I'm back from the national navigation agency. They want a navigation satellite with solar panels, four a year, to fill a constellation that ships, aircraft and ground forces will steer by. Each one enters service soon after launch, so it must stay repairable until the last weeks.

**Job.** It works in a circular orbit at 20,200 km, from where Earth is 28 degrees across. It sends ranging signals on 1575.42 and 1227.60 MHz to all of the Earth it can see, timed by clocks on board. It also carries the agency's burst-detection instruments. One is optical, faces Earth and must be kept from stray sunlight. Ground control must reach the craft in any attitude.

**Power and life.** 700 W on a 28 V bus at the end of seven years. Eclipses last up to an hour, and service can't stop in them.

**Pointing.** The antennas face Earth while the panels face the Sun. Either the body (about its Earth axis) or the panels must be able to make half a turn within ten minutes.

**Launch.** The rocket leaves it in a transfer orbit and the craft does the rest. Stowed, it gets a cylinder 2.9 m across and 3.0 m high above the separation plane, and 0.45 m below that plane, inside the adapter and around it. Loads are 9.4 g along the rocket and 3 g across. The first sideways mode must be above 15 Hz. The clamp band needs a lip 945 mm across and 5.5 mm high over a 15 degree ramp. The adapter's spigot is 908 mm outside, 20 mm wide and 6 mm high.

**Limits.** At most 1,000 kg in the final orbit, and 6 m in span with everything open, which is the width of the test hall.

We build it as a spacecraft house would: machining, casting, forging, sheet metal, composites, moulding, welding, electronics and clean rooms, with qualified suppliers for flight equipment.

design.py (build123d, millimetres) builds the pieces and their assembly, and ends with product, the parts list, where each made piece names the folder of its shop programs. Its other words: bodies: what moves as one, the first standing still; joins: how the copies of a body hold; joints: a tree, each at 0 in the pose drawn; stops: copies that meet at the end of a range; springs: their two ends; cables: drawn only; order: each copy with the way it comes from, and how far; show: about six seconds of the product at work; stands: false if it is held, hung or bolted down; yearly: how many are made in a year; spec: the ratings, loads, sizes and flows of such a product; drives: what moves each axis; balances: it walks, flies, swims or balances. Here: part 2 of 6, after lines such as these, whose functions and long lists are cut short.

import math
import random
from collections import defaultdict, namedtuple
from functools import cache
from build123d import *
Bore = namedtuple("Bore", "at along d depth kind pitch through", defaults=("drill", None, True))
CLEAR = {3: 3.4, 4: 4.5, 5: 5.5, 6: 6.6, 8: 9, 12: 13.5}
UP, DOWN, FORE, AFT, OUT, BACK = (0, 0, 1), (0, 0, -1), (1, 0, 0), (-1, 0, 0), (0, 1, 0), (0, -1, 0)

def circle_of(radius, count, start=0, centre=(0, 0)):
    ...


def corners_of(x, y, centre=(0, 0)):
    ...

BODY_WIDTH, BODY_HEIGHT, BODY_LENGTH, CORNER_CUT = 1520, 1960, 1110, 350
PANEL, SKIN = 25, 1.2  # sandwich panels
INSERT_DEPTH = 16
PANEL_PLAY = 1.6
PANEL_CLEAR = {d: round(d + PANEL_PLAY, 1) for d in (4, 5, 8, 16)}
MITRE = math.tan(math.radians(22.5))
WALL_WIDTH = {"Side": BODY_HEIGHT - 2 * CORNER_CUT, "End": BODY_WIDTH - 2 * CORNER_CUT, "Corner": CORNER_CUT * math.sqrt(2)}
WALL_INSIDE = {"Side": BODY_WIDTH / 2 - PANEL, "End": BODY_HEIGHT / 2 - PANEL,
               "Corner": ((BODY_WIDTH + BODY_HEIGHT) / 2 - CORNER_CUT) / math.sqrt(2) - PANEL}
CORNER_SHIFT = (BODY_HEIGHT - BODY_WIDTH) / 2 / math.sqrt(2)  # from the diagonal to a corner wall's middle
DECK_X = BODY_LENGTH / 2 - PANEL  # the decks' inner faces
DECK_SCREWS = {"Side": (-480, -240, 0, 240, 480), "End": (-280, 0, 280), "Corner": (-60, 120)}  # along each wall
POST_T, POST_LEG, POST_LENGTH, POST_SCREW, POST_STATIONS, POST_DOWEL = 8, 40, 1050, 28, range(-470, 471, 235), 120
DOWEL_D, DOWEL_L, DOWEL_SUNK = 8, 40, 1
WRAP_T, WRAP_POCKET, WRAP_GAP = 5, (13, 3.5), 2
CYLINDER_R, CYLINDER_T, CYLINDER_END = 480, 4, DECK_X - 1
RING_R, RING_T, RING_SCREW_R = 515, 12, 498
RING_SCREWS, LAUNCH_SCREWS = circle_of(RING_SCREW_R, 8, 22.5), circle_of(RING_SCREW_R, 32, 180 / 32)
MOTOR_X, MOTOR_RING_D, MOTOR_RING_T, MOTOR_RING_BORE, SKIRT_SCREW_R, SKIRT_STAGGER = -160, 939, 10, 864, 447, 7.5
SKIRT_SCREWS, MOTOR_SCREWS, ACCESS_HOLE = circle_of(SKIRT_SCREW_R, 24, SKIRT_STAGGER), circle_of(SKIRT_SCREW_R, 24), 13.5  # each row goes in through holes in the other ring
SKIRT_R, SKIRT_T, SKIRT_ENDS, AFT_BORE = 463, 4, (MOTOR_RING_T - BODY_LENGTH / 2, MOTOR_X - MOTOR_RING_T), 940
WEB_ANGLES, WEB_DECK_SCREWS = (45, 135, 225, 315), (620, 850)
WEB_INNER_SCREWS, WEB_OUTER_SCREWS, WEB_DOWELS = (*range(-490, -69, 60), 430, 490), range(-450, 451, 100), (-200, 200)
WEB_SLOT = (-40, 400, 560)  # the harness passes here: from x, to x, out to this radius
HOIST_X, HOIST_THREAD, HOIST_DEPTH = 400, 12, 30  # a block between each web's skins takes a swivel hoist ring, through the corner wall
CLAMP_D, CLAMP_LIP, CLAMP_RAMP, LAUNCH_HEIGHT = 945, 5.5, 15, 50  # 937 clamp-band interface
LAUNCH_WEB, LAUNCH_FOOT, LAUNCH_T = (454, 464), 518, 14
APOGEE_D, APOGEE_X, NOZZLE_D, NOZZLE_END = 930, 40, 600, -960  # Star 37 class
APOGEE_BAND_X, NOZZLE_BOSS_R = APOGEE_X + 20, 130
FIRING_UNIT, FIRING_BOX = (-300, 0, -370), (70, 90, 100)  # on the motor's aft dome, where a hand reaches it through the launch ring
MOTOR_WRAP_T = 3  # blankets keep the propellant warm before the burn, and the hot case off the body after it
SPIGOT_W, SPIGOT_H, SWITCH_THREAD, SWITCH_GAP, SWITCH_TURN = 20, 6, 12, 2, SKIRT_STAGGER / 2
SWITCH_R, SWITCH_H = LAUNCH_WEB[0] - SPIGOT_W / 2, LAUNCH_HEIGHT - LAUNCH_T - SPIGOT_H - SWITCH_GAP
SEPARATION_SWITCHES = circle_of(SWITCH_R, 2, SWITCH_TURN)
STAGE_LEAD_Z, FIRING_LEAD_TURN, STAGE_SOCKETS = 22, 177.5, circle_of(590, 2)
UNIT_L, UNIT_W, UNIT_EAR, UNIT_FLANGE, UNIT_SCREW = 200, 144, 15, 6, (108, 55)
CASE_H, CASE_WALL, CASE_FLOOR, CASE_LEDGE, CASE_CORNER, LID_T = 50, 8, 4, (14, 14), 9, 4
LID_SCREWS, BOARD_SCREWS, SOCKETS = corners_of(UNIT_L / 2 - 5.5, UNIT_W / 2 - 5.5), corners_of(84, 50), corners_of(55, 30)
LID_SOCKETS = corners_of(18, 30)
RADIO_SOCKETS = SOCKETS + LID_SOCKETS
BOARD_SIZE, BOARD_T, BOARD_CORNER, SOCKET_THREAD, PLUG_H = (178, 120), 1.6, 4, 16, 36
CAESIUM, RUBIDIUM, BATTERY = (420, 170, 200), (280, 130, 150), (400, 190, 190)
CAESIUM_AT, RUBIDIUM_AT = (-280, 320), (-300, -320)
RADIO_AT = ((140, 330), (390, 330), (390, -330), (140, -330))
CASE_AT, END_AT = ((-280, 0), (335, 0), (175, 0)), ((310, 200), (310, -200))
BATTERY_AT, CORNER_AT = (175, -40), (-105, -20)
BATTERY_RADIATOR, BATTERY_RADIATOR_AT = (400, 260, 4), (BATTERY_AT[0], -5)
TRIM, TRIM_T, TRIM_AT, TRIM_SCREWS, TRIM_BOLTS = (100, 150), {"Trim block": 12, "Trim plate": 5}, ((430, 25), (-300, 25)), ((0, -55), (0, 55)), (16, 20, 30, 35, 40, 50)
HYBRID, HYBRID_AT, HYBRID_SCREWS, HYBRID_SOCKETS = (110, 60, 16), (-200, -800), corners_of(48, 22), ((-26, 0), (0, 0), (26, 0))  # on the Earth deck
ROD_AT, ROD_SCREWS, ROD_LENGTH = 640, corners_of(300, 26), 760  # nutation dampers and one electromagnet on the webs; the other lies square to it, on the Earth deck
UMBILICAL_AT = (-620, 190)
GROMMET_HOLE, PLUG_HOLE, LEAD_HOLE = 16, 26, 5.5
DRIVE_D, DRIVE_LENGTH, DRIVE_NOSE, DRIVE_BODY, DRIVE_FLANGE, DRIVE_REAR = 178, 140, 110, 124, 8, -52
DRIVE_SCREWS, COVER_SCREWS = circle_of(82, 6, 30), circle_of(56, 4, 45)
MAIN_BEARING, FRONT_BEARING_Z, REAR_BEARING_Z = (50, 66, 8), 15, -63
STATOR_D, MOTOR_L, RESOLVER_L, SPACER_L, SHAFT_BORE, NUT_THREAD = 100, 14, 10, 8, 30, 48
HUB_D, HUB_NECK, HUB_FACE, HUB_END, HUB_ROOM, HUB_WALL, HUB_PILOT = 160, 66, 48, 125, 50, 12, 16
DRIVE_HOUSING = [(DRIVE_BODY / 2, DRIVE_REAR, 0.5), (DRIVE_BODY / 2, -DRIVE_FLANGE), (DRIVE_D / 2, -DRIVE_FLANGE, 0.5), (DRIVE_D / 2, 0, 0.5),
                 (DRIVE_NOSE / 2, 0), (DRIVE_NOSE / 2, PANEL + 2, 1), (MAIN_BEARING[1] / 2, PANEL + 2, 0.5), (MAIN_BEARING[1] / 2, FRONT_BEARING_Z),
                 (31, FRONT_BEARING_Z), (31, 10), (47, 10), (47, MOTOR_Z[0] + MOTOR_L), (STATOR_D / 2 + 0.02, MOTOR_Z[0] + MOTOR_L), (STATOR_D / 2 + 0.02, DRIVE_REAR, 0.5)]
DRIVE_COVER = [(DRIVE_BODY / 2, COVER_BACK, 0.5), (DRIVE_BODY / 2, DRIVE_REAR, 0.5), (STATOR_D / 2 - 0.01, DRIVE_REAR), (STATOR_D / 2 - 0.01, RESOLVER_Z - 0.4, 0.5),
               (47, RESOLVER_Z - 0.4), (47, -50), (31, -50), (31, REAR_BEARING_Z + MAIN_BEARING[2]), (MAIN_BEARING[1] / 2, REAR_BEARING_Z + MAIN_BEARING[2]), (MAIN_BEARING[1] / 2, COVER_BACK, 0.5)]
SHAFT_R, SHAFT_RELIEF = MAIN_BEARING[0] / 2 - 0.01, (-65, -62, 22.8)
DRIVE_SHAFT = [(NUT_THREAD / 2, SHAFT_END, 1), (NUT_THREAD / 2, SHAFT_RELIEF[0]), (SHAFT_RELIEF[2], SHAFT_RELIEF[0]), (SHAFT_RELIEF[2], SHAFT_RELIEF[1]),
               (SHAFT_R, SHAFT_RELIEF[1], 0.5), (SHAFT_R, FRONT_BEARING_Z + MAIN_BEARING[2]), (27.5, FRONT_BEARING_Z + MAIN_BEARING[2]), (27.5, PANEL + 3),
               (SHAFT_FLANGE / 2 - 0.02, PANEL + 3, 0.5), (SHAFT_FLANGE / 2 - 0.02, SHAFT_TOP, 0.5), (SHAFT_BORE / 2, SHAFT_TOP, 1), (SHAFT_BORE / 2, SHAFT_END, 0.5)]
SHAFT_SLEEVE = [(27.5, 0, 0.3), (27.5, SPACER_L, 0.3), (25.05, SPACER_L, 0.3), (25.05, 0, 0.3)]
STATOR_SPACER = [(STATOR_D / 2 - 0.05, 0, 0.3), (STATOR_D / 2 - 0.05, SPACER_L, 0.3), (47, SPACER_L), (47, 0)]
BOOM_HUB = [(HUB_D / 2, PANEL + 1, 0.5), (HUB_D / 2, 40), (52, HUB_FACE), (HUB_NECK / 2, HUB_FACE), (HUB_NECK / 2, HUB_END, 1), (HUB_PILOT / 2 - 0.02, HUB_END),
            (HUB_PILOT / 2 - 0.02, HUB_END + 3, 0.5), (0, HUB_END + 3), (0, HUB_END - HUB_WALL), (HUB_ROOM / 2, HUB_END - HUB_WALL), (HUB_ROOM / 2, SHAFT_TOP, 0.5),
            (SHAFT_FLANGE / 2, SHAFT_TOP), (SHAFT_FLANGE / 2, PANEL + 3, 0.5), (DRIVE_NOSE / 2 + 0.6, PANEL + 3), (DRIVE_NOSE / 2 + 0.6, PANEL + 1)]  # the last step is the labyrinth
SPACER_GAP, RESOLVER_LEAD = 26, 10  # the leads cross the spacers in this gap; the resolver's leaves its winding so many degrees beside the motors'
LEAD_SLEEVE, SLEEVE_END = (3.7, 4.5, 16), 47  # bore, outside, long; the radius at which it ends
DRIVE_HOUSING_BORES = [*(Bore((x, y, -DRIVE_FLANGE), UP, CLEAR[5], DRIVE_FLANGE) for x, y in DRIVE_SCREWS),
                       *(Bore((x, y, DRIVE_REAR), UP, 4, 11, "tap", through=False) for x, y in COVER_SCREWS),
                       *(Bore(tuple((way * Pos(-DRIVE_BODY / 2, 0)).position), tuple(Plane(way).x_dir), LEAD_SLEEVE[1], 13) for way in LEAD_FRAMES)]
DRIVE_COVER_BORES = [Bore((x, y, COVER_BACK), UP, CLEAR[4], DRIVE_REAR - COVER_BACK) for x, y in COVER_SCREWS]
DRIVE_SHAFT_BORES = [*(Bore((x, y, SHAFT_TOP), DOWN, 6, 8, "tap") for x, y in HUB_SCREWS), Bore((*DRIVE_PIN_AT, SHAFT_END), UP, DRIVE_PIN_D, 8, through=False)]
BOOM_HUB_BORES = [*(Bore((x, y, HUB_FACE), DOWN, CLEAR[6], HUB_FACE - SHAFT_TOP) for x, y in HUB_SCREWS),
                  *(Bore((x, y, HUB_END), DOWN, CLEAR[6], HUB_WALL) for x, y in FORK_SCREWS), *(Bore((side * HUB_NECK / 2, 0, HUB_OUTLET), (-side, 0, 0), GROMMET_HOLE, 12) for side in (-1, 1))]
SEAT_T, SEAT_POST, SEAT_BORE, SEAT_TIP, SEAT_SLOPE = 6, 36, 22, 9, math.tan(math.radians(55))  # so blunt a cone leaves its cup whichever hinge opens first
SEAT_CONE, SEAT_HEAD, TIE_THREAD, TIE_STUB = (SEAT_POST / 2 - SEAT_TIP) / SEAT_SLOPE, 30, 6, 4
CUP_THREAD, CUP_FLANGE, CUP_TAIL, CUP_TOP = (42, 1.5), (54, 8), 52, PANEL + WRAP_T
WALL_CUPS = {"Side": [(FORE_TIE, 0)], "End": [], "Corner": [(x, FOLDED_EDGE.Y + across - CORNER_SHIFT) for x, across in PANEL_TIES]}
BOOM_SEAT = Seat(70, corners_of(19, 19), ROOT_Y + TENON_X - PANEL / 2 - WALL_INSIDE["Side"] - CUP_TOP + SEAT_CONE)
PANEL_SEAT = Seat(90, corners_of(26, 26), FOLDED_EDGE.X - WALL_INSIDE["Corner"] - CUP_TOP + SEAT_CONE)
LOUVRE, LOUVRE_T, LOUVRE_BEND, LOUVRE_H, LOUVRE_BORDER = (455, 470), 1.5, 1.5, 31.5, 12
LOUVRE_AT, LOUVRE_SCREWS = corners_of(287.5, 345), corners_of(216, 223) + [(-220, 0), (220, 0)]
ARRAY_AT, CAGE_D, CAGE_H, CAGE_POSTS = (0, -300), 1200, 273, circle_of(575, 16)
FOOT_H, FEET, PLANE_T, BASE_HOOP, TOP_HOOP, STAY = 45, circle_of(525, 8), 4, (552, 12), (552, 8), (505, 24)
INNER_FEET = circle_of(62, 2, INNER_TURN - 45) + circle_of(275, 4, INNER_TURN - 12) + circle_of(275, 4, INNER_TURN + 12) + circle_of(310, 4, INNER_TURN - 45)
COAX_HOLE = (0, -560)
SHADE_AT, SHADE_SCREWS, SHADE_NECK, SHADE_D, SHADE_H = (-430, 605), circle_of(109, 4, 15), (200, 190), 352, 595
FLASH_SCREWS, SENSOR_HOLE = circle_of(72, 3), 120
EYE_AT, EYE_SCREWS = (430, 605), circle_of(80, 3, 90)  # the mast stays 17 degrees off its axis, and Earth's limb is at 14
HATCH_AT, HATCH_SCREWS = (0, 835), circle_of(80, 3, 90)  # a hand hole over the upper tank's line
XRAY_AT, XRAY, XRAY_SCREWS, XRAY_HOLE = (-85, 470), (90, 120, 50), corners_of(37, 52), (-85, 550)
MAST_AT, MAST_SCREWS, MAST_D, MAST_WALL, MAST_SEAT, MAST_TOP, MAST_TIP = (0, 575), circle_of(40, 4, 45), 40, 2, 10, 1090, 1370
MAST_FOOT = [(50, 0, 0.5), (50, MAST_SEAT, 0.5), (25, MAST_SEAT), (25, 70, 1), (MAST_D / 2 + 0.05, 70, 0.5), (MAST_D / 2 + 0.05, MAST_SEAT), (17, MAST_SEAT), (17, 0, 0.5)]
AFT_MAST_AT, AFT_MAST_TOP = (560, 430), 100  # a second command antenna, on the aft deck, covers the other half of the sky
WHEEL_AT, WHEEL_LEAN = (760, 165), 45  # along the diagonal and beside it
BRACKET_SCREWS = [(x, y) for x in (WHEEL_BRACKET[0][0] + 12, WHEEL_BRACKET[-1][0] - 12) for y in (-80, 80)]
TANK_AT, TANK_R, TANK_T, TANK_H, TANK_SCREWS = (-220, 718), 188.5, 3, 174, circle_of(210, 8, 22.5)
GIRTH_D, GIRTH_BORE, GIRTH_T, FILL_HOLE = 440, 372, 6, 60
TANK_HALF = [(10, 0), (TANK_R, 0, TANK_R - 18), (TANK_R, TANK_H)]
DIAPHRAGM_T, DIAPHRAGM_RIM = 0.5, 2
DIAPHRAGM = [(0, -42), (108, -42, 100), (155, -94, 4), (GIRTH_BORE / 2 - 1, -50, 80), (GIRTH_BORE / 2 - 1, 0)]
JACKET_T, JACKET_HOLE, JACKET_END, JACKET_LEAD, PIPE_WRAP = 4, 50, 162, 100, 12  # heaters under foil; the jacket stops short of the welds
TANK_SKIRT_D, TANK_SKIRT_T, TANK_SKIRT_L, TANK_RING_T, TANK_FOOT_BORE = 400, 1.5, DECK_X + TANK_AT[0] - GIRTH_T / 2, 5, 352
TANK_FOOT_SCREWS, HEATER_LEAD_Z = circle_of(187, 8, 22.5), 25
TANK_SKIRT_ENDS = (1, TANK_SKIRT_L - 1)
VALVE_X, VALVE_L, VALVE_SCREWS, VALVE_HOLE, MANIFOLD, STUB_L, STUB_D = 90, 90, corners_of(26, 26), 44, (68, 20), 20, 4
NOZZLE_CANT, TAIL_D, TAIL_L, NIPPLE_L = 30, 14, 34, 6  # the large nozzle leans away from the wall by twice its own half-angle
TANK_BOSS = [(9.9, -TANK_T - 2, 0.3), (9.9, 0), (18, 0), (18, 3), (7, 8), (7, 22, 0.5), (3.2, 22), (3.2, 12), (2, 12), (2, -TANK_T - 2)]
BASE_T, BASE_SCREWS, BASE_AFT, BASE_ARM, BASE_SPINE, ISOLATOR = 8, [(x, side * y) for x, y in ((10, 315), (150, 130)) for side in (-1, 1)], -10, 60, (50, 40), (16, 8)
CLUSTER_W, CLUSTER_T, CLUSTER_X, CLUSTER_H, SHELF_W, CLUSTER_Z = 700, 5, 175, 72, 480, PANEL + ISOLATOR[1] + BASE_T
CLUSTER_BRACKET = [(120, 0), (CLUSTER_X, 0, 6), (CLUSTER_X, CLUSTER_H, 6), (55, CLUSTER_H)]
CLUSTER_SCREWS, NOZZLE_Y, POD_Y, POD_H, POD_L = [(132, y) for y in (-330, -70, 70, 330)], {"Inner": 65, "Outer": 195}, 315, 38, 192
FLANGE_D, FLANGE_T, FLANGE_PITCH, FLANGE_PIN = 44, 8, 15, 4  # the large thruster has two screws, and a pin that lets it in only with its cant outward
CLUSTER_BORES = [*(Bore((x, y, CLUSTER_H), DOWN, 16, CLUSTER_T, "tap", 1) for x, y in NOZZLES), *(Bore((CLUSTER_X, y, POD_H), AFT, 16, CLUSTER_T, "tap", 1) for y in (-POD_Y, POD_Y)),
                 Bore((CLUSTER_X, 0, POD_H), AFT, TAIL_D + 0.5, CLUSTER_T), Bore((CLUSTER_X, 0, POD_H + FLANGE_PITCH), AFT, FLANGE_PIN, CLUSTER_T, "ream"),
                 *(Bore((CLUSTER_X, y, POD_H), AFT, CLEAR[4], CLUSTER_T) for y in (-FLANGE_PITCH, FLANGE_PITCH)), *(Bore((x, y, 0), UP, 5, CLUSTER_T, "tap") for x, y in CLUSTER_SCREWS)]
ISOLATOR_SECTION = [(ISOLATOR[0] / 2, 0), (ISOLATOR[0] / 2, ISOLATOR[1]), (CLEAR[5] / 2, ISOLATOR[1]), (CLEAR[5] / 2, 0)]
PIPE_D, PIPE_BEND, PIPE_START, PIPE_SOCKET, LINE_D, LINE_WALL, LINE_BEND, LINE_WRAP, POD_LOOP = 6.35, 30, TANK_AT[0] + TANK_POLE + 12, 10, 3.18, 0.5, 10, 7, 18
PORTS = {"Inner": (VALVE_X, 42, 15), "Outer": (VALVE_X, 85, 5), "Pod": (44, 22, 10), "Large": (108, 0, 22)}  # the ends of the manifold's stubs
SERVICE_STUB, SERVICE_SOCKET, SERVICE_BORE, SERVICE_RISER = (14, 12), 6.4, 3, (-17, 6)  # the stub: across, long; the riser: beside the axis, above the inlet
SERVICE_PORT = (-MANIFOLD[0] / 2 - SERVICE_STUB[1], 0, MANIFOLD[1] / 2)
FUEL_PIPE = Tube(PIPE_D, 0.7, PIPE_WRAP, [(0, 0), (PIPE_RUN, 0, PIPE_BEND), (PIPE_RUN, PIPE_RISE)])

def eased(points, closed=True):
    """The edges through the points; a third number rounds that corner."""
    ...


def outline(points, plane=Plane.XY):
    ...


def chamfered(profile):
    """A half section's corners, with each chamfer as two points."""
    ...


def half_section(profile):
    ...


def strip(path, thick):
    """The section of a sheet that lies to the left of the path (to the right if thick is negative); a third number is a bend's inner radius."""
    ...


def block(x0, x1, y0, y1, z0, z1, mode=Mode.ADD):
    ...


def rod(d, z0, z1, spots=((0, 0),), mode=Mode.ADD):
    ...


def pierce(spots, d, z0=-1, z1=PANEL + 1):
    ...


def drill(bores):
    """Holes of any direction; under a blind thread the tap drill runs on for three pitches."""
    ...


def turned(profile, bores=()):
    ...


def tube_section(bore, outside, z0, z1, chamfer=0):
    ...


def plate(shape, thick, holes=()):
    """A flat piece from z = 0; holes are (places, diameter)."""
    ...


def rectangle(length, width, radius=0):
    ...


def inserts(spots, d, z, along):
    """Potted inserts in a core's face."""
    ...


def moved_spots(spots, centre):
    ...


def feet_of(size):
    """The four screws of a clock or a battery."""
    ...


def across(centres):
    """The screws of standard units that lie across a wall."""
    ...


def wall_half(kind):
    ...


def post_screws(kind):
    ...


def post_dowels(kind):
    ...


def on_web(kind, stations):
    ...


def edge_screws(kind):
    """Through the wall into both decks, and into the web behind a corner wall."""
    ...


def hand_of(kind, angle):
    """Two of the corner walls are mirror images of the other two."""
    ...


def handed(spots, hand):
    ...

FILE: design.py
WALL_INSERTS = {"Side": across(RADIO_AT + CASE_AT) + moved_spots(feet_of(CAESIUM), CAESIUM_AT) + moved_spots(feet_of(RUBIDIUM), RUBIDIUM_AT) + DRIVE_SCREWS, "End": across(END_AT),
                "Corner": across([CORNER_AT]) + moved_spots(feet_of(BATTERY), BATTERY_AT) + [p for centre in TRIM_AT for p in moved_spots(TRIM_SCREWS, centre)]}
LOUVRE_INSERTS = [p for centre in LOUVRE_AT for p in moved_spots(LOUVRE_SCREWS, centre)]
WALL_OPENINGS = {"Side": [([(0, 0)], DRIVE_NOSE + 0.4)], "Corner": [([(HOIST_X, -CORNER_SHIFT)], CLEAR[HOIST_THREAD])], "End": [([(VALVE_X, 0)], VALVE_HOLE), (BASE_SCREWS, PANEL_CLEAR[5])]}
BLANKET_OPENINGS = {"Side": [([(0, 0)], HUB_D + 2 * WRAP_GAP)], "Corner": [], "End": [([(VALVE_X, 0)], VALVE_HOLE), (BASE_SCREWS, ISOLATOR[0] + 1)]}


def wall_holes(kind, play=0):
    """play: round the dowels, which bear in the core's spools and not on the skins."""
    return [(edge_screws(kind) + post_screws(kind), PANEL_CLEAR[5]), (post_dowels(kind) + on_web(kind, WEB_DOWELS), DOWEL_D + play), *WALL_OPENINGS[kind]]


def skin_holes(kind):
    return [*wall_holes(kind, PANEL_PLAY), (WALL_CUPS[kind], CUP_THREAD[0] + PANEL_PLAY)]


def wall_inserts(kind, hand=1):
    cups = [Bore((x, y, SKIN), UP, CUP_THREAD[0], PANEL - 2 * SKIN, "tap", CUP_THREAD[1]) for x, y in handed(WALL_CUPS[kind], hand)]
    louvres = [b._replace(depth=6.5) for b in inserts(LOUVRE_INSERTS, 4, PANEL - SKIN, DOWN) if kind == "Side"]
    return inserts(handed(WALL_INSERTS[kind], hand), 5, SKIN, UP) + cups + louvres


def mitred_layer(kind, z0, z1):
    inner, outer = (wall_half(kind) + z * MITRE - 0.1 for z in (z0, z1))
    return outline([(-inner, z0), (inner, z0), (outer, z1), (-outer, z1)], Plane.YZ)


def wall_core(kind, mirrored=False):
    with BuildPart() as core:
        extrude(mitred_layer(kind, SKIN, PANEL - SKIN), BODY_LENGTH / 2, both=True)
        for spots, d in wall_holes(kind):
            pierce(spots, d)
        drill(wall_inserts(kind))
        if mirrored:
            mirror(about=Plane.XZ, mode=Mode.REPLACE)
    return core.part


def inner_skin(kind):
    return plate(rectangle(BODY_LENGTH, 2 * wall_half(kind) - 0.4), SKIN, [*skin_holes(kind), (WALL_INSERTS[kind], PANEL_CLEAR[5])])


def outer_skin(kind, more=()):
    return plate(rectangle(BODY_LENGTH, WALL_WIDTH[kind] - 2 * SKIN * MITRE - 0.4), SKIN, [*skin_holes(kind), *more])


def make_wall_blanket(kind, mirrored=False, radiator=False):
    """Its layers are drawn as one solid"""
    with BuildPart() as blanket:
        extrude(mitred_layer(kind, PANEL, PANEL + WRAP_T), BODY_LENGTH / 2, both=True)
        pierce(edge_screws(kind) + post_screws(kind), WRAP_POCKET[0], PANEL, PANEL + WRAP_POCKET[1])
        for spots, d in [*BLANKET_OPENINGS[kind], (WALL_CUPS[kind], CUP_THREAD[0] + 1)]:
            if spots:
                pierce(spots, d, PANEL, PANEL + WRAP_T)
        if kind == "Side":
            with Locations(*((x, y, PANEL) for x, y in LOUVRE_AT)):
                Box(LOUVRE[0] + WRAP_GAP, LOUVRE[1] + WRAP_GAP, 3 * WRAP_T, mode=Mode.SUBTRACT)
        if radiator:
            length, width, thick = BATTERY_RADIATOR
            with Locations((*BATTERY_RADIATOR_AT, PANEL)):
                Box(length + WRAP_GAP, width + WRAP_GAP, 2 * thick, mode=Mode.SUBTRACT)
        if mirrored:
            mirror(about=Plane.XZ, mode=Mode.REPLACE)
    return blanket.part


def make_battery_radiator():
    return plate(rectangle(*BATTERY_RADIATOR[:2], 5), BATTERY_RADIATOR[2])


def make_side_core():
    return wall_core("Side")


def make_side_inner_skin():
    return inner_skin("Side")


def make_side_outer_skin():
    return outer_skin("Side", [(LOUVRE_INSERTS, PANEL_CLEAR[4])])


def make_end_core():
    return wall_core("End")


def make_end_inner_skin():
    return inner_skin("End")


def make_end_outer_skin():
    return outer_skin("End")


def make_corner_core():
    return wall_core("Corner")


def make_mirrored_corner_core():
    return wall_core("Corner", mirrored=True)


def make_corner_inner_skin():
    return inner_skin("Corner")


def make_corner_outer_skin():
    return outer_skin("Corner")


POST_SLANT = math.sqrt(0.5)
CORNER_POST = [(-POST_LEG, 0), (0, 0), (POST_LEG * POST_SLANT, POST_LEG * POST_SLANT)]
POST_LEGS = [((-POST_SCREW, 0), UP), ((POST_SCREW * POST_SLANT, POST_SCREW * POST_SLANT), (-POST_SLANT, 0, POST_SLANT))]
POST_BORES = [Bore((x, y, z), along, d, POST_T, kind) for (x, z), along in POST_LEGS for stations, d, kind in ((POST_STATIONS, 5, "tap"), ((-POST_DOWEL, POST_DOWEL), DOWEL_D, "ream")) for y in stations]


def make_corner_post():
    with BuildPart() as post:
        extrude(strip(CORNER_POST, POST_T), POST_LENGTH / 2, both=True)
        drill(POST_BORES)
    return post.part


def wall_frame(kind, angle):
    """Where the wall whose normal is turned by this angle about x stands in the craft."""
    return Rot(angle, 0, 0) * Pos(0, hand_of(kind, angle) * CORNER_SHIFT if kind == "Corner" else 0, WALL_INSIDE[kind])


WALLS = [("Side", 90), ("Side", 270), ("End", 0), ("End", 180), *(("Corner", angle) for angle in WEB_ANGLES)]
ACROSS_CRAFT = Location(Plane.YZ)  # a deck's x and y are the craft's y and z


def octagon(half_width, half_height):
    cut = half_width + half_height - (WALL_INSIDE["Corner"] + half_width - WALL_INSIDE["Side"]) * math.sqrt(2)
    quarter = [(half_width, half_height - cut), (half_width - cut, half_height)]
    half = quarter + [(-x, y) for x, y in quarter[::-1]]
    return half + [(-x, -y) for x, y in half]


def deck_edge_inserts():
    bores = []
    for kind, angle in WALLS:
        for y in DECK_SCREWS[kind]:
            mouth, normal = (wall_frame(kind, angle) * Pos(0, hand_of(kind, angle) * y)).position, Plane(wall_frame(kind, angle)).z_dir
            bores.append(Bore((mouth.Y, mouth.Z, PANEL / 2), (-normal.Y, -normal.Z, 0), 5, INSERT_DEPTH, "tap"))
    return bores


WEB_SPOTS = [p for radius in WEB_DECK_SCREWS for p in circle_of(radius, 4, 45)]
WHEEL_FRAMES = [Rot(0, 0, angle) * Pos(WHEEL_AT[0], WHEEL_AT[1] * (1 if angle % 180 == 45 else -1)) for angle in WEB_ANGLES]
BRACKET_SPOTS = [tuple((place * Pos(x, y)).position)[:2] for place in WHEEL_FRAMES for x, y in BRACKET_SCREWS]
TANK_SPOTS = [p for side in (-1, 1) for p in moved_spots(TANK_FOOT_SCREWS, (0, side * TANK_AT[1]))]
FOOT_SPOTS, SHADE_SPOTS, MAST_SPOTS = moved_spots(FEET, ARRAY_AT), moved_spots(SHADE_SCREWS, SHADE_AT), moved_spots(MAST_SCREWS, MAST_AT)
SENSOR_SPOTS = moved_spots(FLASH_SCREWS, SHADE_AT) + moved_spots(EYE_SCREWS, EYE_AT)
INNER_FOOT_SPOTS, AFT_MAST_SPOTS = moved_spots(INNER_FEET, ARRAY_AT), moved_spots(MAST_SCREWS, AFT_MAST_AT)
OUTER_SPOTS = SHADE_SPOTS + MAST_SPOTS + moved_spots(HATCH_SCREWS, HATCH_AT) + moved_spots(XRAY_SCREWS, XRAY_AT)
DECK_HOLES = {"Aft": [(WEB_SPOTS + BRACKET_SPOTS + TANK_SPOTS, PANEL_CLEAR[5]), (LAUNCH_SCREWS, PANEL_CLEAR[8]), ([(0, 0)], AFT_BORE), ([(0, -TANK_AT[1]), (0, TANK_AT[1])], FILL_HOLE), ([AFT_MAST_AT], PLUG_HOLE)],
              "Earth": [(WEB_SPOTS + RING_SCREWS, PANEL_CLEAR[5]), (SENSOR_SPOTS, CLEAR[5]), ([SHADE_AT, EYE_AT, HATCH_AT], SENSOR_HOLE), ([MAST_AT, COAX_HOLE, XRAY_HOLE], PLUG_HOLE)]}
DECK_INSERTS = {"Aft": [Bore((x, y, SKIN), UP, SOCKET_THREAD, PANEL - 2 * SKIN, "tap", 1) for x, y in [UMBILICAL_AT, *STAGE_SOCKETS]] + inserts(AFT_MAST_SPOTS, 5, SKIN, UP),
                "Earth": inserts(FOOT_SPOTS + INNER_FOOT_SPOTS, 8, PANEL - SKIN, DOWN) + inserts(OUTER_SPOTS, 5, PANEL - SKIN, DOWN)
                + inserts(moved_spots(ROD_SCREWS, (0, -ROD_AT)) + moved_spots(HYBRID_SCREWS, HYBRID_AT), 5, SKIN, UP)}


def deck_core(kind):
    with BuildPart() as core:
        extrude(outline(octagon(WALL_INSIDE["Side"], WALL_INSIDE["End"]), Plane.XY.offset(SKIN)), PANEL - 2 * SKIN, dir=UP)
        for spots, d in DECK_HOLES[kind]:
            pierce(spots, d)
        drill(DECK_INSERTS[kind] + deck_edge_inserts())
    return core.part


def deck_skin(kind):
    over_inserts = [([b.at[:2]], PANEL_CLEAR[b.d]) for b in DECK_INSERTS[kind]]
    return plate(octagon(WALL_INSIDE["Side"] - 0.2, WALL_INSIDE["End"] - 0.2), SKIN, DECK_HOLES[kind] + over_inserts)


def make_aft_core():
    return deck_core("Aft")


def make_aft_skin():
    return deck_skin("Aft")


def make_aft_blanket():
    """It also shields the deck from the motor's plume. Flaps, which are undrawn, open over the tanks' fill valves"""
    holes = [([(0, 0)], 2 * (LAUNCH_FOOT + WRAP_GAP)), ([UMBILICAL_AT, *STAGE_SOCKETS], PLUG_HOLE + WRAP_GAP), ([AFT_MAST_AT], 2 * (MAST_FOOT[0][0] + WRAP_GAP))]
    with BuildPart() as blanket:
        add(plate(octagon(BODY_WIDTH / 2 + WRAP_T, BODY_HEIGHT / 2 + WRAP_T), WRAP_T, holes))
        pierce(WEB_SPOTS + BRACKET_SPOTS + TANK_SPOTS, WRAP_POCKET[0], WRAP_T - WRAP_POCKET[1], WRAP_T)
    return blanket.part


def make_earth_core():
    return deck_core("Earth")


def make_earth_skin():
    return deck_skin("Earth")


def web_outline(less):
    """x along the craft, y outward from its axis; notched for the cylinder's rings and the harness."""
    end, step, inner, notch, outer = DECK_X - less, DECK_X - RING_T - 6, CYLINDER_R + less, RING_R + 3, WALL_INSIDE["Corner"] - less
    return [(-step, inner), (WEB_SLOT[0], inner), (WEB_SLOT[0], WEB_SLOT[2], 20), (WEB_SLOT[1], WEB_SLOT[2], 20), (WEB_SLOT[1], inner), (step, inner), (step, notch), (end, notch),
            (end, outer), (-end, outer), (-end, notch), (-step, notch)]


ROD_SPOTS = moved_spots(ROD_SCREWS, (0, ROD_AT))
WEB_INSERTS = [*(Bore((x, y, SKIN), UP, 5, PANEL - 2 * SKIN, "tap") for x, y in ROD_SPOTS),
               *(Bore((x, CYLINDER_R, PANEL / 2), OUT, 5, INSERT_DEPTH, "tap") for x in WEB_INNER_SCREWS),
               *(Bore((x, WALL_INSIDE["Corner"], PANEL / 2), BACK, 5, INSERT_DEPTH, "tap") for x in WEB_OUTER_SCREWS),
               *(Bore((x, WALL_INSIDE["Corner"], PANEL / 2), BACK, DOWEL_D, DOWEL_L - PANEL + DOWEL_SUNK) for x in WEB_DOWELS),
               Bore((HOIST_X, WALL_INSIDE["Corner"], PANEL / 2), BACK, HOIST_THREAD, HOIST_DEPTH, "tap"),
               *(Bore((side * DECK_X, y, PANEL / 2), (-side, 0, 0), 5, INSERT_DEPTH, "tap") for side in (-1, 1) for y in WEB_DECK_SCREWS)]


def make_web_core():
    with BuildPart() as core:
        extrude(outline(web_outline(0), Plane.XY.offset(SKIN)), PANEL - 2 * SKIN, dir=UP)
        drill(WEB_INSERTS)
    return core.part


def make_web_skin():
    return plate(web_outline(0.2), SKIN, [(ROD_SPOTS, PANEL_CLEAR[5])])


CYLINDER_BORES = [Bore((x * CYLINDER_R, y * CYLINDER_R, z), (-x, -y, 0), PANEL_CLEAR[5], CYLINDER_T + 1) for x, y in circle_of(1, 4, 45) for z in WEB_INNER_SCREWS]
AFT_RING_BORES, EARTH_RING_BORES = ([Bore((x, y, RING_T), DOWN, d, RING_T, "tap") for x, y in spots] for spots, d in ((LAUNCH_SCREWS, 8), (RING_SCREWS, 5)))
CYLINDER_RING = tube_section(2 * CYLINDER_R + 0.4, 2 * RING_R, 0, RING_T)


def make_thrust_cylinder():
    return turned(tube_section(2 * (CYLINDER_R - CYLINDER_T), 2 * CYLINDER_R, -CYLINDER_END, CYLINDER_END), CYLINDER_BORES)


def make_aft_ring():
    return turned(CYLINDER_RING, AFT_RING_BORES)


def make_earth_ring():
    return turned(CYLINDER_RING, EARTH_RING_BORES)


def make_motor_skirt():
    return turned(tube_section(2 * (SKIRT_R - SKIRT_T), 2 * SKIRT_R, *SKIRT_ENDS))


def make_motor_ring():
    return plate(MOTOR_RING_D, MOTOR_RING_T, [([(0, 0)], MOTOR_RING_BORE), (SKIRT_SCREWS, CLEAR[8]), (MOTOR_SCREWS, ACCESS_HOLE)])


RAMP_Z = (LAUNCH_HEIGHT - CLAMP_LIP - (CLAMP_D / 2 - LAUNCH_WEB[1]) * math.tan(math.radians(CLAMP_RAMP)), LAUNCH_HEIGHT - CLAMP_LIP)
LAUNCH_RING = [(LAUNCH_FOOT, 0), (LAUNCH_FOOT, LAUNCH_T), (LAUNCH_WEB[1], LAUNCH_T), (LAUNCH_WEB[1], RAMP_Z[0]), (CLAMP_D / 2, RAMP_Z[1]), (CLAMP_D / 2, LAUNCH_HEIGHT),
               (LAUNCH_WEB[0], LAUNCH_HEIGHT), (LAUNCH_WEB[0], LAUNCH_T), (MOTOR_RING_BORE / 2, LAUNCH_T), (MOTOR_RING_BORE / 2, 0)]  # the launcher's spigot centres it in the web's bore
STAGE_LEAD_WAYS = circle_of(1, 2) + circle_of(1, 1, FIRING_LEAD_TURN)
LAUNCH_BORES = [*(Bore((x, y, 0), UP, CLEAR[8], LAUNCH_T) for x, y in LAUNCH_SCREWS), *(Bore((x, y, 0), UP, 8, LAUNCH_T, "tap") for x, y in SKIRT_SCREWS),
                *(Bore((x, y, 0), UP, ACCESS_HOLE, LAUNCH_T) for x, y in MOTOR_SCREWS), *(Bore((x, y, 0), UP, SWITCH_THREAD, LAUNCH_T, "tap", 1) for x, y in SEPARATION_SWITCHES),
                *(Bore((x * LAUNCH_WEB[1], y * LAUNCH_WEB[1], STAGE_LEAD_Z), (-x, -y, 0), LEAD_HOLE, LAUNCH_WEB[1] - LAUNCH_WEB[0] + 1) for x, y in STAGE_LEAD_WAYS)]


def make_launch_ring():
    return turned(LAUNCH_RING, LAUNCH_BORES)


# ======== Propulsion

APOGEE_BORES = [Bore((x, y, MOTOR_X), UP, 8, 16, "tap") for x, y in MOTOR_SCREWS]


def make_apogee_motor():
    radius, throat = APOGEE_D / 2, APOGEE_X - APOGEE_D / 2 - 25
    with BuildPart() as motor:
        with Locations((0, 0, APOGEE_X)):
            Sphere(radius - 1)
        revolve(half_section([(radius, MOTOR_X), (radius, APOGEE_BAND_X), (radius - 4, APOGEE_BAND_X), (radius - 4, MOTOR_X + 16), (432, MOTOR_X + 16), (432, MOTOR_X)]), axis=Axis.Z)
        revolve(half_section([(NOZZLE_D / 2, NOZZLE_END), (215, throat - 290), (75, throat), (NOZZLE_BOSS_R, throat + 15), (NOZZLE_BOSS_R, throat + 60), (0, throat + 60), (0, NOZZLE_END)]), axis=Axis.Z)
        x, y, z = FIRING_UNIT
        with Locations((x, y, z + FIRING_BOX[2] / 2)):
            Box(*FIRING_BOX)
        rod(22, z - 20, z, [(x, y)])
        with Locations((0, 0, APOGEE_X)):
            Sphere(radius - 5, mode=Mode.SUBTRACT)  # burnt out
        revolve(half_section([(NOZZLE_D / 2 - 7, NOZZLE_END), (207, throat - 290), (45, throat), (70, throat + 70), (0, throat + 70), (0, NOZZLE_END)]), axis=Axis.Z, mode=Mode.SUBTRACT)
        drill(APOGEE_BORES)
    return motor.part


def make_motor_blanket():
    """A cap over the motor's fore dome and its band. Its layers are drawn as one solid"""
    dome = APOGEE_D / 2 - 1
    with BuildPart() as blanket:
        with BuildSketch(Plane.XZ):
            with Locations((0, APOGEE_X)):
                Circle(dome + MOTOR_WRAP_T)
            with Locations((0, MOTOR_X)):
                Rectangle(APOGEE_D / 2 + MOTOR_WRAP_T, APOGEE_BAND_X + MOTOR_WRAP_T - MOTOR_X, align=Align.MIN)
                Rectangle(APOGEE_D, APOGEE_D, align=Align.MIN, mode=Mode.INTERSECT)
                Rectangle(APOGEE_D / 2, APOGEE_BAND_X - MOTOR_X, align=Align.MIN, mode=Mode.SUBTRACT)
            with Locations((0, APOGEE_X)):
                Circle(dome, mode=Mode.SUBTRACT)
        revolve(axis=Axis.Z)
    return blanket.part


def make_dome_blanket(side):
    """One half of the aft dome's blanket; the two close round the nozzle and the firing unit. Its layers are drawn as one solid"""
    dome = APOGEE_D / 2 - 1
    with BuildPart() as blanket:
        with BuildSketch(Plane.XZ):
            with Locations((0, APOGEE_X)):
                Circle(dome + MOTOR_WRAP_T)
                Circle(dome, mode=Mode.SUBTRACT)
            with Locations((NOZZLE_BOSS_R + WRAP_GAP, MOTOR_X - WRAP_GAP)):
                Rectangle(APOGEE_D, APOGEE_D, align=(Align.MIN, Align.MAX), mode=Mode.INTERSECT)
        revolve(axis=Axis((0, 0, 0), (0, 0, side)), revolution_arc=180)
        with Locations(FIRING_UNIT):
            Box(FIRING_BOX[0] + WRAP_GAP, FIRING_BOX[1] + WRAP_GAP, APOGEE_D, mode=Mode.SUBTRACT)
    return blanket.part


def make_tank_half():
    with BuildPart() as half:
        revolve(strip(TANK_HALF, -TANK_T), axis=Axis.Z)
    return half.part


def make_tank_jacket():
    with BuildPart() as jacket:
        revolve(strip([(10, -TANK_T), (TANK_R + TANK_T, -TANK_T, TANK_HALF[1][2] + TANK_T), (TANK_R + TANK_T, TANK_H)], -JACKET_T), axis=Axis.Z)
        pierce([(0, 0)], JACKET_HOLE, -20, 20)
        pierce([(0, 0)], GIRTH_D, JACKET_END, TANK_H + 1)
    return jacket.part


def make_girth_ring():
    """The halves are welded to its faces; its screws lie outside the welds."""
    return plate(GIRTH_D, GIRTH_T, [([(0, 0)], GIRTH_BORE), (TANK_SCREWS, CLEAR[5])])


def make_diaphragm():
    with BuildPart() as dish:
        revolve(strip(DIAPHRAGM, DIAPHRAGM_T), axis=Axis.Z)
        revolve(half_section(tube_section(GIRTH_BORE - 2 * DIAPHRAGM_RIM, GIRTH_BORE, -GIRTH_T / 2, GIRTH_T / 2)), axis=Axis.Z)
    return dish.part


def make_tank_boss():
    return turned(TANK_BOSS)


def end_taps(length, d, depth):
    return [Bore((0, 0, 0), UP, d, depth, "tap", through=False), Bore((0, 0, length), DOWN, d, depth, "tap", through=False)]


TANK_SKIRT_BORES = [Bore((TANK_SKIRT_D / 2, 0, TANK_SKIRT_L + GIRTH_T / 2 - HEATER_LEAD_Z), AFT, LEAD_HOLE, TANK_SKIRT_T + 1)]
TANK_RING_BORES, TANK_FOOT_BORES = ([Bore((x, y, 0), UP, 5, TANK_RING_T, "tap") for x, y in spots] for spots in (TANK_SCREWS, TANK_FOOT_SCREWS))


def make_tank_skirt():
    return turned(tube_section(TANK_SKIRT_D - 2 * TANK_SKIRT_T, TANK_SKIRT_D, *TANK_SKIRT_ENDS), TANK_SKIRT_BORES)


def make_tank_ring():
    return turned(tube_section(TANK_SKIRT_D + 0.4, GIRTH_D, 0, TANK_RING_T), TANK_RING_BORES)


def make_tank_foot():
    return turned(tube_section(TANK_FOOT_BORE, TANK_SKIRT_D - 2 * TANK_SKIRT_T - 0.4, 0, TANK_RING_T), TANK_FOOT_BORES)


def along(path, bore, outside):
    with BuildPart() as pipe:
        with BuildSketch(Plane.YZ.offset(path[0][0])):
            Circle(outside / 2)
            Circle(bore / 2, mode=Mode.SUBTRACT)
        sweep(path=Wire(eased(path, closed=False)))
    return pipe.part


def make_tube(tube):
    return along(tube.path, tube.d - 2 * tube.wall, tube.d)


def make_heater(tube, start=0):
    return along([(start, 0), *tube.path[1:]], tube.d + 0.1, tube.wrap)


def make_fill_valve():
    return turned([(3.15, -10), (3.15, 0), (8, 0), (8, 26, 1), (5, 26), (5, 36, 1), (0, 36), (0, -10)])


VALVE_BORES = [Bore((x, y, 0), UP, 5, 14, "tap") for x, y in VALVE_SCREWS]

def make_latch_valve():
    """Filter, latch valve and manifold. The manifold sits on the cluster's base, and the inlet's stub reaches into the body."""
    end, (side, high) = -CLUSTER_Z - VALVE_L, MANIFOLD
    outward = {"Inner": OUT, "Outer": OUT, "Pod": AFT, "Large": UP}
    with BuildPart() as valve:
        block(-side / 2, side / 2, -side / 2, side / 2, 0, high)
        rod(VALVE_HOLE - 2, end + STUB_L, 0)
        rod(PIPE_D, end, end + STUB_L)
        pierce([(0, 0)], PIPE_D - 2 * FUEL_PIPE.wall, end, end + STUB_L)
        for kind, (x, y, z) in PORTS.items():
            for hand in (-1, 1) if y else (1,):
                i, j, k = outward[kind]
                mouth = Plane((x - VALVE_X, hand * y, z), z_dir=(-i, -hand * j, -k))
                add(Solid.make_cylinder(STUB_D / 2, max(y - side / 2, STUB_L), mouth))
                add(Solid.make_cylinder(LINE_D / 2 - LINE_WALL, NIPPLE_L, mouth), mode=Mode.SUBTRACT)
        add(Solid.make_cylinder(SERVICE_STUB[0] / 2, SERVICE_STUB[1], Plane(SERVICE_PORT, z_dir=FORE)))
        inlet, (riser, rise) = end + STUB_L, SERVICE_RISER
        passage = [Vector(p) for p in (SERVICE_PORT, (riser, 0, SERVICE_PORT[2]), (riser, 0, inlet + rise), (0, 0, inlet + rise), (0, 0, inlet))]
        drill([Bore(a, b - a, SERVICE_BORE, (b - a).length + SERVICE_BORE / 3) for a, b in zip(passage, passage[1:])])
        drill([*VALVE_BORES, Bore(SERVICE_PORT, FORE, SERVICE_SOCKET, PIPE_SOCKET)])
    return valve.part


VALVE_SPOTS = moved_spots(VALVE_SCREWS, (VALVE_X, 0))
BASE_BORES = [*(Bore((x, y, 0), UP, 5, BASE_T, "tap") for x, y in BASE_SCREWS), *(Bore((x, y, 0), UP, CLEAR[5], BASE_T) for x, y in VALVE_SPOTS + CLUSTER_SCREWS)]


def make_cluster_base():
    """A bar under the bracket, with an arm under each pod and one under the valve."""
    end, bar, (spine, half) = CLUSTER_W / 2, CLUSTER_BRACKET[0][0], BASE_SPINE
    edge = [(CLUSTER_X, end, 4), (BASE_AFT, end, 4), (BASE_AFT, end - BASE_ARM, 4), (bar, end - BASE_ARM, 4), (bar, half, 4), (spine, half, 4)]
    with BuildPart() as base:
        add(plate(both_sides(edge), BASE_T, [([(VALVE_X, 0)], VALVE_HOLE)]))
        drill(BASE_BORES)
    return base.part


def make_isolator():
    return turned(ISOLATOR_SECTION)


def make_cluster_bracket():
    with BuildPart() as bracket:
        extrude(strip(CLUSTER_BRACKET, CLUSTER_T), CLUSTER_W / 2, both=True)
        for side in (-1, 1):  # the shelf is narrower than the upright
            block(0, CLUSTER_X + 1, side * SHELF_W / 2, side * CLUSTER_W, CLUSTER_H - 13, CLUSTER_H + 1, Mode.SUBTRACT)
        block(0, CLUSTER_BRACKET[0][0] + 8, -BASE_SPINE[1], BASE_SPINE[1], -1, CLUSTER_T + 1, Mode.SUBTRACT)  # round the manifold
        drill(CLUSTER_BORES)
    return bracket.part


def nipple(end, way):
    """The half section of a thruster's weld stub, from the axis outward; way leads into the thruster."""
    root = end + way * NIPPLE_L
    return [(0, root), (LINE_D / 2 - LINE_WALL, root), (LINE_D / 2 - LINE_WALL, end), (STUB_D / 2, end), (STUB_D / 2, root)]


THRUSTER_TAIL = [*nipple(-TAIL_L, 1), (TAIL_D / 2, NIPPLE_L - TAIL_L)]
FLANGE_SCREWS = ((0, -FLANGE_PITCH), (0, FLANGE_PITCH))
FLANGE_BORES = [Bore((x, y, 0), UP, 4, FLANGE_T, "tap") for x, y in FLANGE_SCREWS]


def make_small_thruster():
    return turned([*THRUSTER_TAIL, (TAIL_D / 2, -9), (8, -9), (8, 0), (17, 0), (17, 8), (13, 10), (19, 22), (19, 42), (6, 76), (4, 76), (1, 60), (0, 60)])


def make_large_thruster():
    """The nozzle leans toward the pin, to +x."""
    with BuildPart() as thruster:
        add(turned([*THRUSTER_TAIL, (TAIL_D / 2, 0), (FLANGE_D / 2, 0), (FLANGE_D / 2, FLANGE_T, 0.5), (12, FLANGE_T), (12, 18), (9, 22), (0, 22)], FLANGE_BORES))
        with Locations((FLANGE_PITCH, 0)):
            add(turned([(FLANGE_PIN / 2 - 0.02, -CLUSTER_T, 0.5), (FLANGE_PIN / 2 - 0.02, 1), (0, 1), (0, -CLUSTER_T)]))
        with Locations(Pos(0, 0, 14) * Rot(0, NOZZLE_CANT, 0)):
            add(turned([(7, 0), (7, 12), (15, 42), (14, 42), (6.5, 14), (0, 14), (0, 0)]))
    return thruster.part


def make_thruster_pod():
    """z = 0 bears on the bracket's back; the nozzle points to -z. Four tie rods draw its end plates onto the valves' shield."""
    with BuildPart() as pod:
        add(turned([(7, -48), (4, -26), (6.5, -20), (6.5, -9), (8, -9), (8, 0), (32, 0, 5), (32, 22, 2), (20, 22), (20, 34), (25, 34, 2), (25, 150, 2), (20, 150), (20, 162), (32, 162), (32, 174, 2),
                    (8, 174), (8, POD_L - NIPPLE_L, 2), *nipple(POD_L, -1)[::-1], (0, -30), (6, -48)]))
        rod(4, 22, 162, circle_of(28.5, 4, 45))
        rod(6, 170, 178, circle_of(26, 4, 45))
    return pod.part


# ======== Equipment

CASE_BORES = [*(Bore((x, y, CASE_H), DOWN, 4, 10, "tap", through=False) for x, y in LID_SCREWS), *(Bore((x, y, CASE_LEDGE[1]), DOWN, 3, 7, "tap", through=False) for x, y in BOARD_SCREWS),
              *(Bore((x, y, UNIT_FLANGE), DOWN, CLEAR[5], UNIT_FLANGE) for x, y in corners_of(*UNIT_SCREW))]
CASE_ROOM = (UNIT_L - 2 * CASE_WALL, UNIT_W - 2 * CASE_WALL)
LID_BORES = [Bore((x, y, LID_T), DOWN, SOCKET_THREAD, LID_T, "tap", 1) for x, y in LID_SOCKETS]


def make_case():
    with BuildPart() as case:
        extrude(outline(rectangle(UNIT_L + 2 * UNIT_EAR, UNIT_W)), UNIT_FLANGE)
        extrude(outline(rectangle(UNIT_L, UNIT_W)), CASE_H)
        extrude(outline(rectangle(*CASE_ROOM, CASE_CORNER), Plane.XY.offset(CASE_LEDGE[1])), CASE_H, mode=Mode.SUBTRACT)
        extrude(outline(rectangle(CASE_ROOM[0] - 2 * CASE_LEDGE[0], CASE_ROOM[1], CASE_CORNER), Plane.XY.offset(CASE_FLOOR)), CASE_H, mode=Mode.SUBTRACT)  # the board rests on the ledges
        drill(CASE_BORES)
    return case.part


def make_case_lid():
    with BuildPart() as lid:
        add(plate(rectangle(UNIT_L, UNIT_W, 2), LID_T, [(LID_SCREWS, CLEAR[4])]))
        drill(LID_BORES)
    return lid.part


def case_board():
    return plate(rectangle(*BOARD_SIZE, BOARD_CORNER), BOARD_T, [(BOARD_SCREWS, 3.2)])


def make_drive_board():
    return case_board()


def make_power_board():
    return case_board()


def make_payload_board():
    return case_board()


def make_control_board():
    return case_board()


def plugs(spots, z):
    rod(22, z, z + 20, spots)
    rod(15, z, z + PLUG_H, spots)


def make_connector():
    """A keyed receptacle with its plug."""
    return turned([(6, -14), (6, -10), (SOCKET_THREAD / 2, -10), (SOCKET_THREAD / 2, 0), (12, 0), (12, 3), (9, 3), (9, 7), (11, 7, 1), (11, 22, 1), (7.5, 24), (7.5, PLUG_H, 1), (0, PLUG_H), (0, -14)])


def grommet(hole):
    return turned([(hole / 2, -9, 0.5), (hole / 2, 0), (hole / 2 + 3, 0), (hole / 2 + 3, 3, 1), (5, 3, 1), (5, -9)])


def make_grommet():
    return grommet(GROMMET_HOLE)


def make_split_grommet():
    """It closes round the cable once the plug has passed the hole."""
    return grommet(PLUG_HOLE)


def make_separation_switch():
    """Its lead leaves at the side of the shoulder."""
    return turned([(SWITCH_THREAD / 2, -12, 0.6), (SWITCH_THREAD / 2, 0), (8, 0), (8, 12, 1), (6, 12), (6, SWITCH_H, 0.5), (0, SWITCH_H), (0, -12)])


def make_hold_down():
    """It is screwed through the wall from inside, and its cup ends flush with the blanket. The tie enters through the cup's floor and is drawn tight in the body, where a thermal knife frees it."""
    radius, (flange, thick), throat = CUP_THREAD[0] / 2, CUP_FLANGE, SEAT_TIP - 1
    floor = CUP_TOP - (SEAT_POST / 2 - throat) / SEAT_SLOPE
    return turned([(5.5, -CUP_TAIL, 1), (5.5, 12 - CUP_TAIL), (16, 12 - CUP_TAIL, 1), (16, -thick), (flange / 2, -thick, 1), (flange / 2, 0), (radius, 0), (radius, CUP_TOP, 1), (SEAT_POST / 2, CUP_TOP),
                   (throat, floor), (throat, floor - 10), (0, floor - 10), (0, -CUP_TAIL)])


def seat_section(seat):
    hollow = seat.height - SEAT_HEAD
    return [(seat.d / 2, 0, 0.5), (seat.d / 2, SEAT_T, 0.5), (SEAT_POST / 2, SEAT_T), (SEAT_POST / 2, seat.height - SEAT_CONE), (SEAT_TIP, seat.height), (0, seat.height), (0, hollow),
            (SEAT_BORE / 2, hollow), (SEAT_BORE / 2, 0)]


def seat_bores(seat):
    return [Bore((0, 0, seat.height), DOWN, TIE_THREAD, 14, "tap", through=False), *(Bore((x, y, SEAT_T), DOWN, CLEAR[5], SEAT_T) for x, y in seat.screws)]


def make_wing_seat():
    return turned(seat_section(PANEL_SEAT), seat_bores(PANEL_SEAT))


def make_boom_seat():
    return turned(seat_section(BOOM_SEAT), seat_bores(BOOM_SEAT))


def make_tie():
    """The end that stays in the seat when the knife has cut it."""
    with BuildPart() as tie:
        revolve(half_section([(TIE_THREAD / 2, -12, 0.6), (TIE_THREAD / 2, 0), (2, 0), (2, TIE_STUB), (0, TIE_STUB), (0, -12)]), axis=Axis.Z)
        with BuildSketch():
            RegularPolygon(4, 6, major_radius=False)
        extrude(amount=TIE_STUB / 2)
    return tie.part


def make_trim(name):
    return plate(rectangle(*TRIM, 5), TRIM_T[name], [(TRIM_SCREWS, CLEAR[5])])


def make_hybrid():
    length, width, height = HYBRID
    with BuildPart() as unit:
        extrude(outline(rectangle(length, width, 4)), UNIT_FLANGE)
        extrude(outline(rectangle(length - 28, width, 4)), height)
        plugs(HYBRID_SOCKETS, height)
        pierce(HYBRID_SCREWS, CLEAR[5], -1, UNIT_FLANGE)
    return unit.part


def boxed_unit(height, sockets):
    with BuildPart() as unit:
        block(-UNIT_L / 2 - UNIT_EAR, UNIT_L / 2 + UNIT_EAR, -UNIT_W / 2, UNIT_W / 2, 0, UNIT_FLANGE)
        extrude(outline(rectangle(UNIT_L, UNIT_W, 5)), height)
        plugs(sockets, height)
        pierce(corners_of(*UNIT_SCREW), CLEAR[5], -1, UNIT_FLANGE)
    return unit.part


UNIT_HEIGHTS = {"Navigation data unit": 150, "Baseband processor": 130, "Synthesiser": 100, "Modulator": 80, "Power amplifier": 90, "Diplexer": 110,
                "Burst detector": 160, "Transponder": 100, "Gyro pack": 110}


def unit_sockets(name):
    if name == "Synthesiser":
        return RADIO_SOCKETS + [(0, 0)]
    return RADIO_SOCKETS if name in ("Navigation data unit", "Baseband processor", "Modulator") else SOCKETS


def make_unit(name):
    return boxed_unit(UNIT_HEIGHTS[name], unit_sockets(name))


def clock_sockets(size):
    return [(size[0] / 2 - 65, y) for y in (-36, 0, 36)]


def clock(size):
    """An electronics base, the round magnetic shield on it and a box with the sockets at one end."""
    length, width, height = size
    with BuildPart() as unit:
        block(-length / 2, length / 2, -width / 2, width / 2, 0, UNIT_FLANGE)
        block(16 - length / 2, length / 2 - 16, -width / 2, width / 2, 0, 50)
        extrude(outline([(-width / 2 + 6, 50), (width / 2 - 6, 50), (width / 2 - 6, height, width / 2 - 6), (-width / 2 + 6, height, width / 2 - 6)], Plane.YZ.offset(22 - length / 2)), length - 125, dir=FORE)
        block(length / 2 - 103, length / 2 - 28, 10 - width / 2, width / 2 - 10, 50, height - 40)
        plugs(clock_sockets(size), height - 40)
        pierce(feet_of(size), CLEAR[5], -1, UNIT_FLANGE)
    return unit.part


def make_caesium_clock():
    return clock(CAESIUM)


def make_rubidium_clock():
    return clock(RUBIDIUM)


BATTERY_SOCKETS = [(x, 0) for x in (-150, -110, -70, -30, 10, 50)]


def battery_unit(cells):
    length, width, height = BATTERY
    with BuildPart() as unit:
        block(-length / 2, length / 2, -width / 2, width / 2, 0, UNIT_FLANGE)
        block(16 - length / 2, length / 2 - 16, -width / 2, width / 2, 0, height - 20)
        if cells:  # two rows of eleven
            with Locations((0, 0, height - 10)):
                with GridLocations(32, 110, 11, 2):
                    Box(28, 72, 20)
        plugs(BATTERY_SOCKETS[:1] if cells else BATTERY_SOCKETS, height - 20)
        pierce(feet_of(BATTERY), CLEAR[5], -1, UNIT_FLANGE)
    return unit.part


def make_battery():
    return battery_unit(True)


def make_charge_regulator():
    return battery_unit(False)


def web_rod(d):
    with BuildPart() as unit:
        with Locations((0, 0, 28)):
            Cylinder(d / 2, ROD_LENGTH, rotation=(0, 90, 0))
        for x in (-ROD_SCREWS[0][0], ROD_SCREWS[0][0]):
            block(x - 12, x + 12, -34, 34, 0, UNIT_FLANGE)
            block(x - 12, x + 12, -20, 20, 0, 48)
        pierce(ROD_SCREWS, CLEAR[5], -1, UNIT_FLANGE)
    return unit.part


def make_electromagnet():
    return web_rod(36)


def make_nutation_damper():
    return web_rod(25)


FLASH_BORES, EYE_BORES = ([Bore((x, y, 0), UP, 5, 12, "tap") for x, y in spots] for spots in (FLASH_SCREWS, EYE_SCREWS))
SENSOR_DEPTH = 130


def sensor_tail():
    return [(0, -SENSOR_DEPTH - PLUG_H), (9, -SENSOR_DEPTH - PLUG_H), (9, -SENSOR_DEPTH), (SENSOR_HOLE / 2 - 1, -SENSOR_DEPTH, 2), (SENSOR_HOLE / 2 - 1, 0)]


def make_flash_sensor():
    return turned([*sensor_tail(), (82, 0), (82, 120, 2), (66, 120), (66, 105), (35, 116), (0, 120)], FLASH_BORES)


def make_earth_sensor():
    return turned([*sensor_tail(), (95, 0), (95, 18, 2), (0, 18)], EYE_BORES)


def make_xray_sensor():
    length, width, height = XRAY
    with BuildPart() as sensor:
        extrude(outline(rectangle(length, width, 4)), UNIT_FLANGE)
        extrude(outline(rectangle(length, width - 30, 4)), height)
        extrude(outline(rectangle(length - 30, width, 4)), height)
        extrude(outline(rectangle(length - 20, width - 40, 4), Plane.XY.offset(height)), -2, dir=UP, mode=Mode.SUBTRACT)  # the window
        pierce(XRAY_SCREWS, CLEAR[5], -1, UNIT_FLANGE)
    return sensor.part


# ======== Wing drive


def make_drive_housing():
    return turned(DRIVE_HOUSING, DRIVE_HOUSING_BORES)


def make_drive_cover():
    return turned(DRIVE_COVER, DRIVE_COVER_BORES)


def make_drive_shaft():
    return turned(DRIVE_SHAFT, DRIVE_SHAFT_BORES)


def make_shaft_sleeve():
    return turned(SHAFT_SLEEVE)


def make_stator_spacer():
    with BuildPart() as spacer:
        revolve(half_section(STATOR_SPACER), axis=Axis.Z)
        block(-STATOR_D, 0, -SPACER_GAP / 2, SPACER_GAP / 2, 0, SPACER_L, Mode.SUBTRACT)
    return spacer.part


def make_lead_sleeve():
    bore, outside, length = LEAD_SLEEVE
    return turned(tube_section(bore, outside, 0, length))


def make_boom_hub():
    return turned(BOOM_HUB, BOOM_HUB_BORES)


def bearing_ring(bore, outside, size):
    """A ring with the balls' groove."""
    pitch, width, ball = (size[0] + size[1]) / 4, size[2], (size[1] - size[0]) / 4
    with BuildPart() as ring:
        with BuildSketch(Plane.XZ):
            add(outline(chamfered(tube_section(bore, outside, 0, width, 0.3))))
            with Locations((pitch, width / 2)):
                Circle(ball * 0.52, mode=Mode.SUBTRACT)
        revolve(axis=Axis.Z)
    return ring.part


def make_main_bearing_outer():
    return bearing_ring(60.4, MAIN_BEARING[1], MAIN_BEARING)


def make_main_bearing_inner():
    return bearing_ring(MAIN_BEARING[0], 55.6, MAIN_BEARING)


def make_main_bearing_balls():
    pitch, width = (MAIN_BEARING[0] + MAIN_BEARING[1]) / 4, MAIN_BEARING[2]
    with BuildPart() as balls:
        revolve(half_section(tube_section(2 * pitch - 1.4, 2 * pitch + 1.4, width / 2 - 0.8, width / 2 + 2.4)), axis=Axis.Z)  # the cage
        with Locations((0, 0, width / 2)):
            with PolarLocations(pitch, 26):
                Sphere(2)
    return balls.part


def make_torque_motor_field():
    """The magnet ring, with the brush ring under it."""
    return turned([(STATOR_D / 2, 0, 0.3), (STATOR_D / 2, MOTOR_L, 0.3), (38.5, MOTOR_L), (38.5, -3), (31, -3), (31, -5), (46, -5), (46, 0)])


def make_torque_motor_armature():
    with BuildPart() as armature:
        revolve(half_section([(29, 0), (29, -2.5), (37, -2.5), (38, 0), (38, MOTOR_L), (37, MOTOR_L + 2), (29, MOTOR_L + 2), (29, MOTOR_L), (SHAFT_R + 0.02, MOTOR_L), (SHAFT_R + 0.02, 0)]), axis=Axis.Z)
        with PolarLocations(38, 24):
            Box(5, 1.5, 3 * MOTOR_L, mode=Mode.SUBTRACT)  # slots
    return armature.part


def make_resolver_stator():
    return turned([(STATOR_D / 2, 0, 0.3), (STATOR_D / 2, RESOLVER_L, 0.3), (45, RESOLVER_L), (45, RESOLVER_L + 2), (37, RESOLVER_L + 2), (37, -2), (45, -2), (45, 0)])


def make_resolver_rotor():
    return turned(tube_section(2 * SHAFT_R + 0.04, 73, 0, RESOLVER_L))


def make_ring_nut():
    with BuildPart() as nut:
        revolve(half_section([(32, -10, 0.5), (32, -1.5), (27.5, -1), (27.5, 0), (NUT_THREAD / 2, 0), (NUT_THREAD / 2, -10)]), axis=Axis.Z)
        with PolarLocations(32, 4):
            Box(5, 6, 30, mode=Mode.SUBTRACT)
    return nut.part


SLIP_FLANGE, SLIP_END = 5, -DRIVE_LENGTH + 8
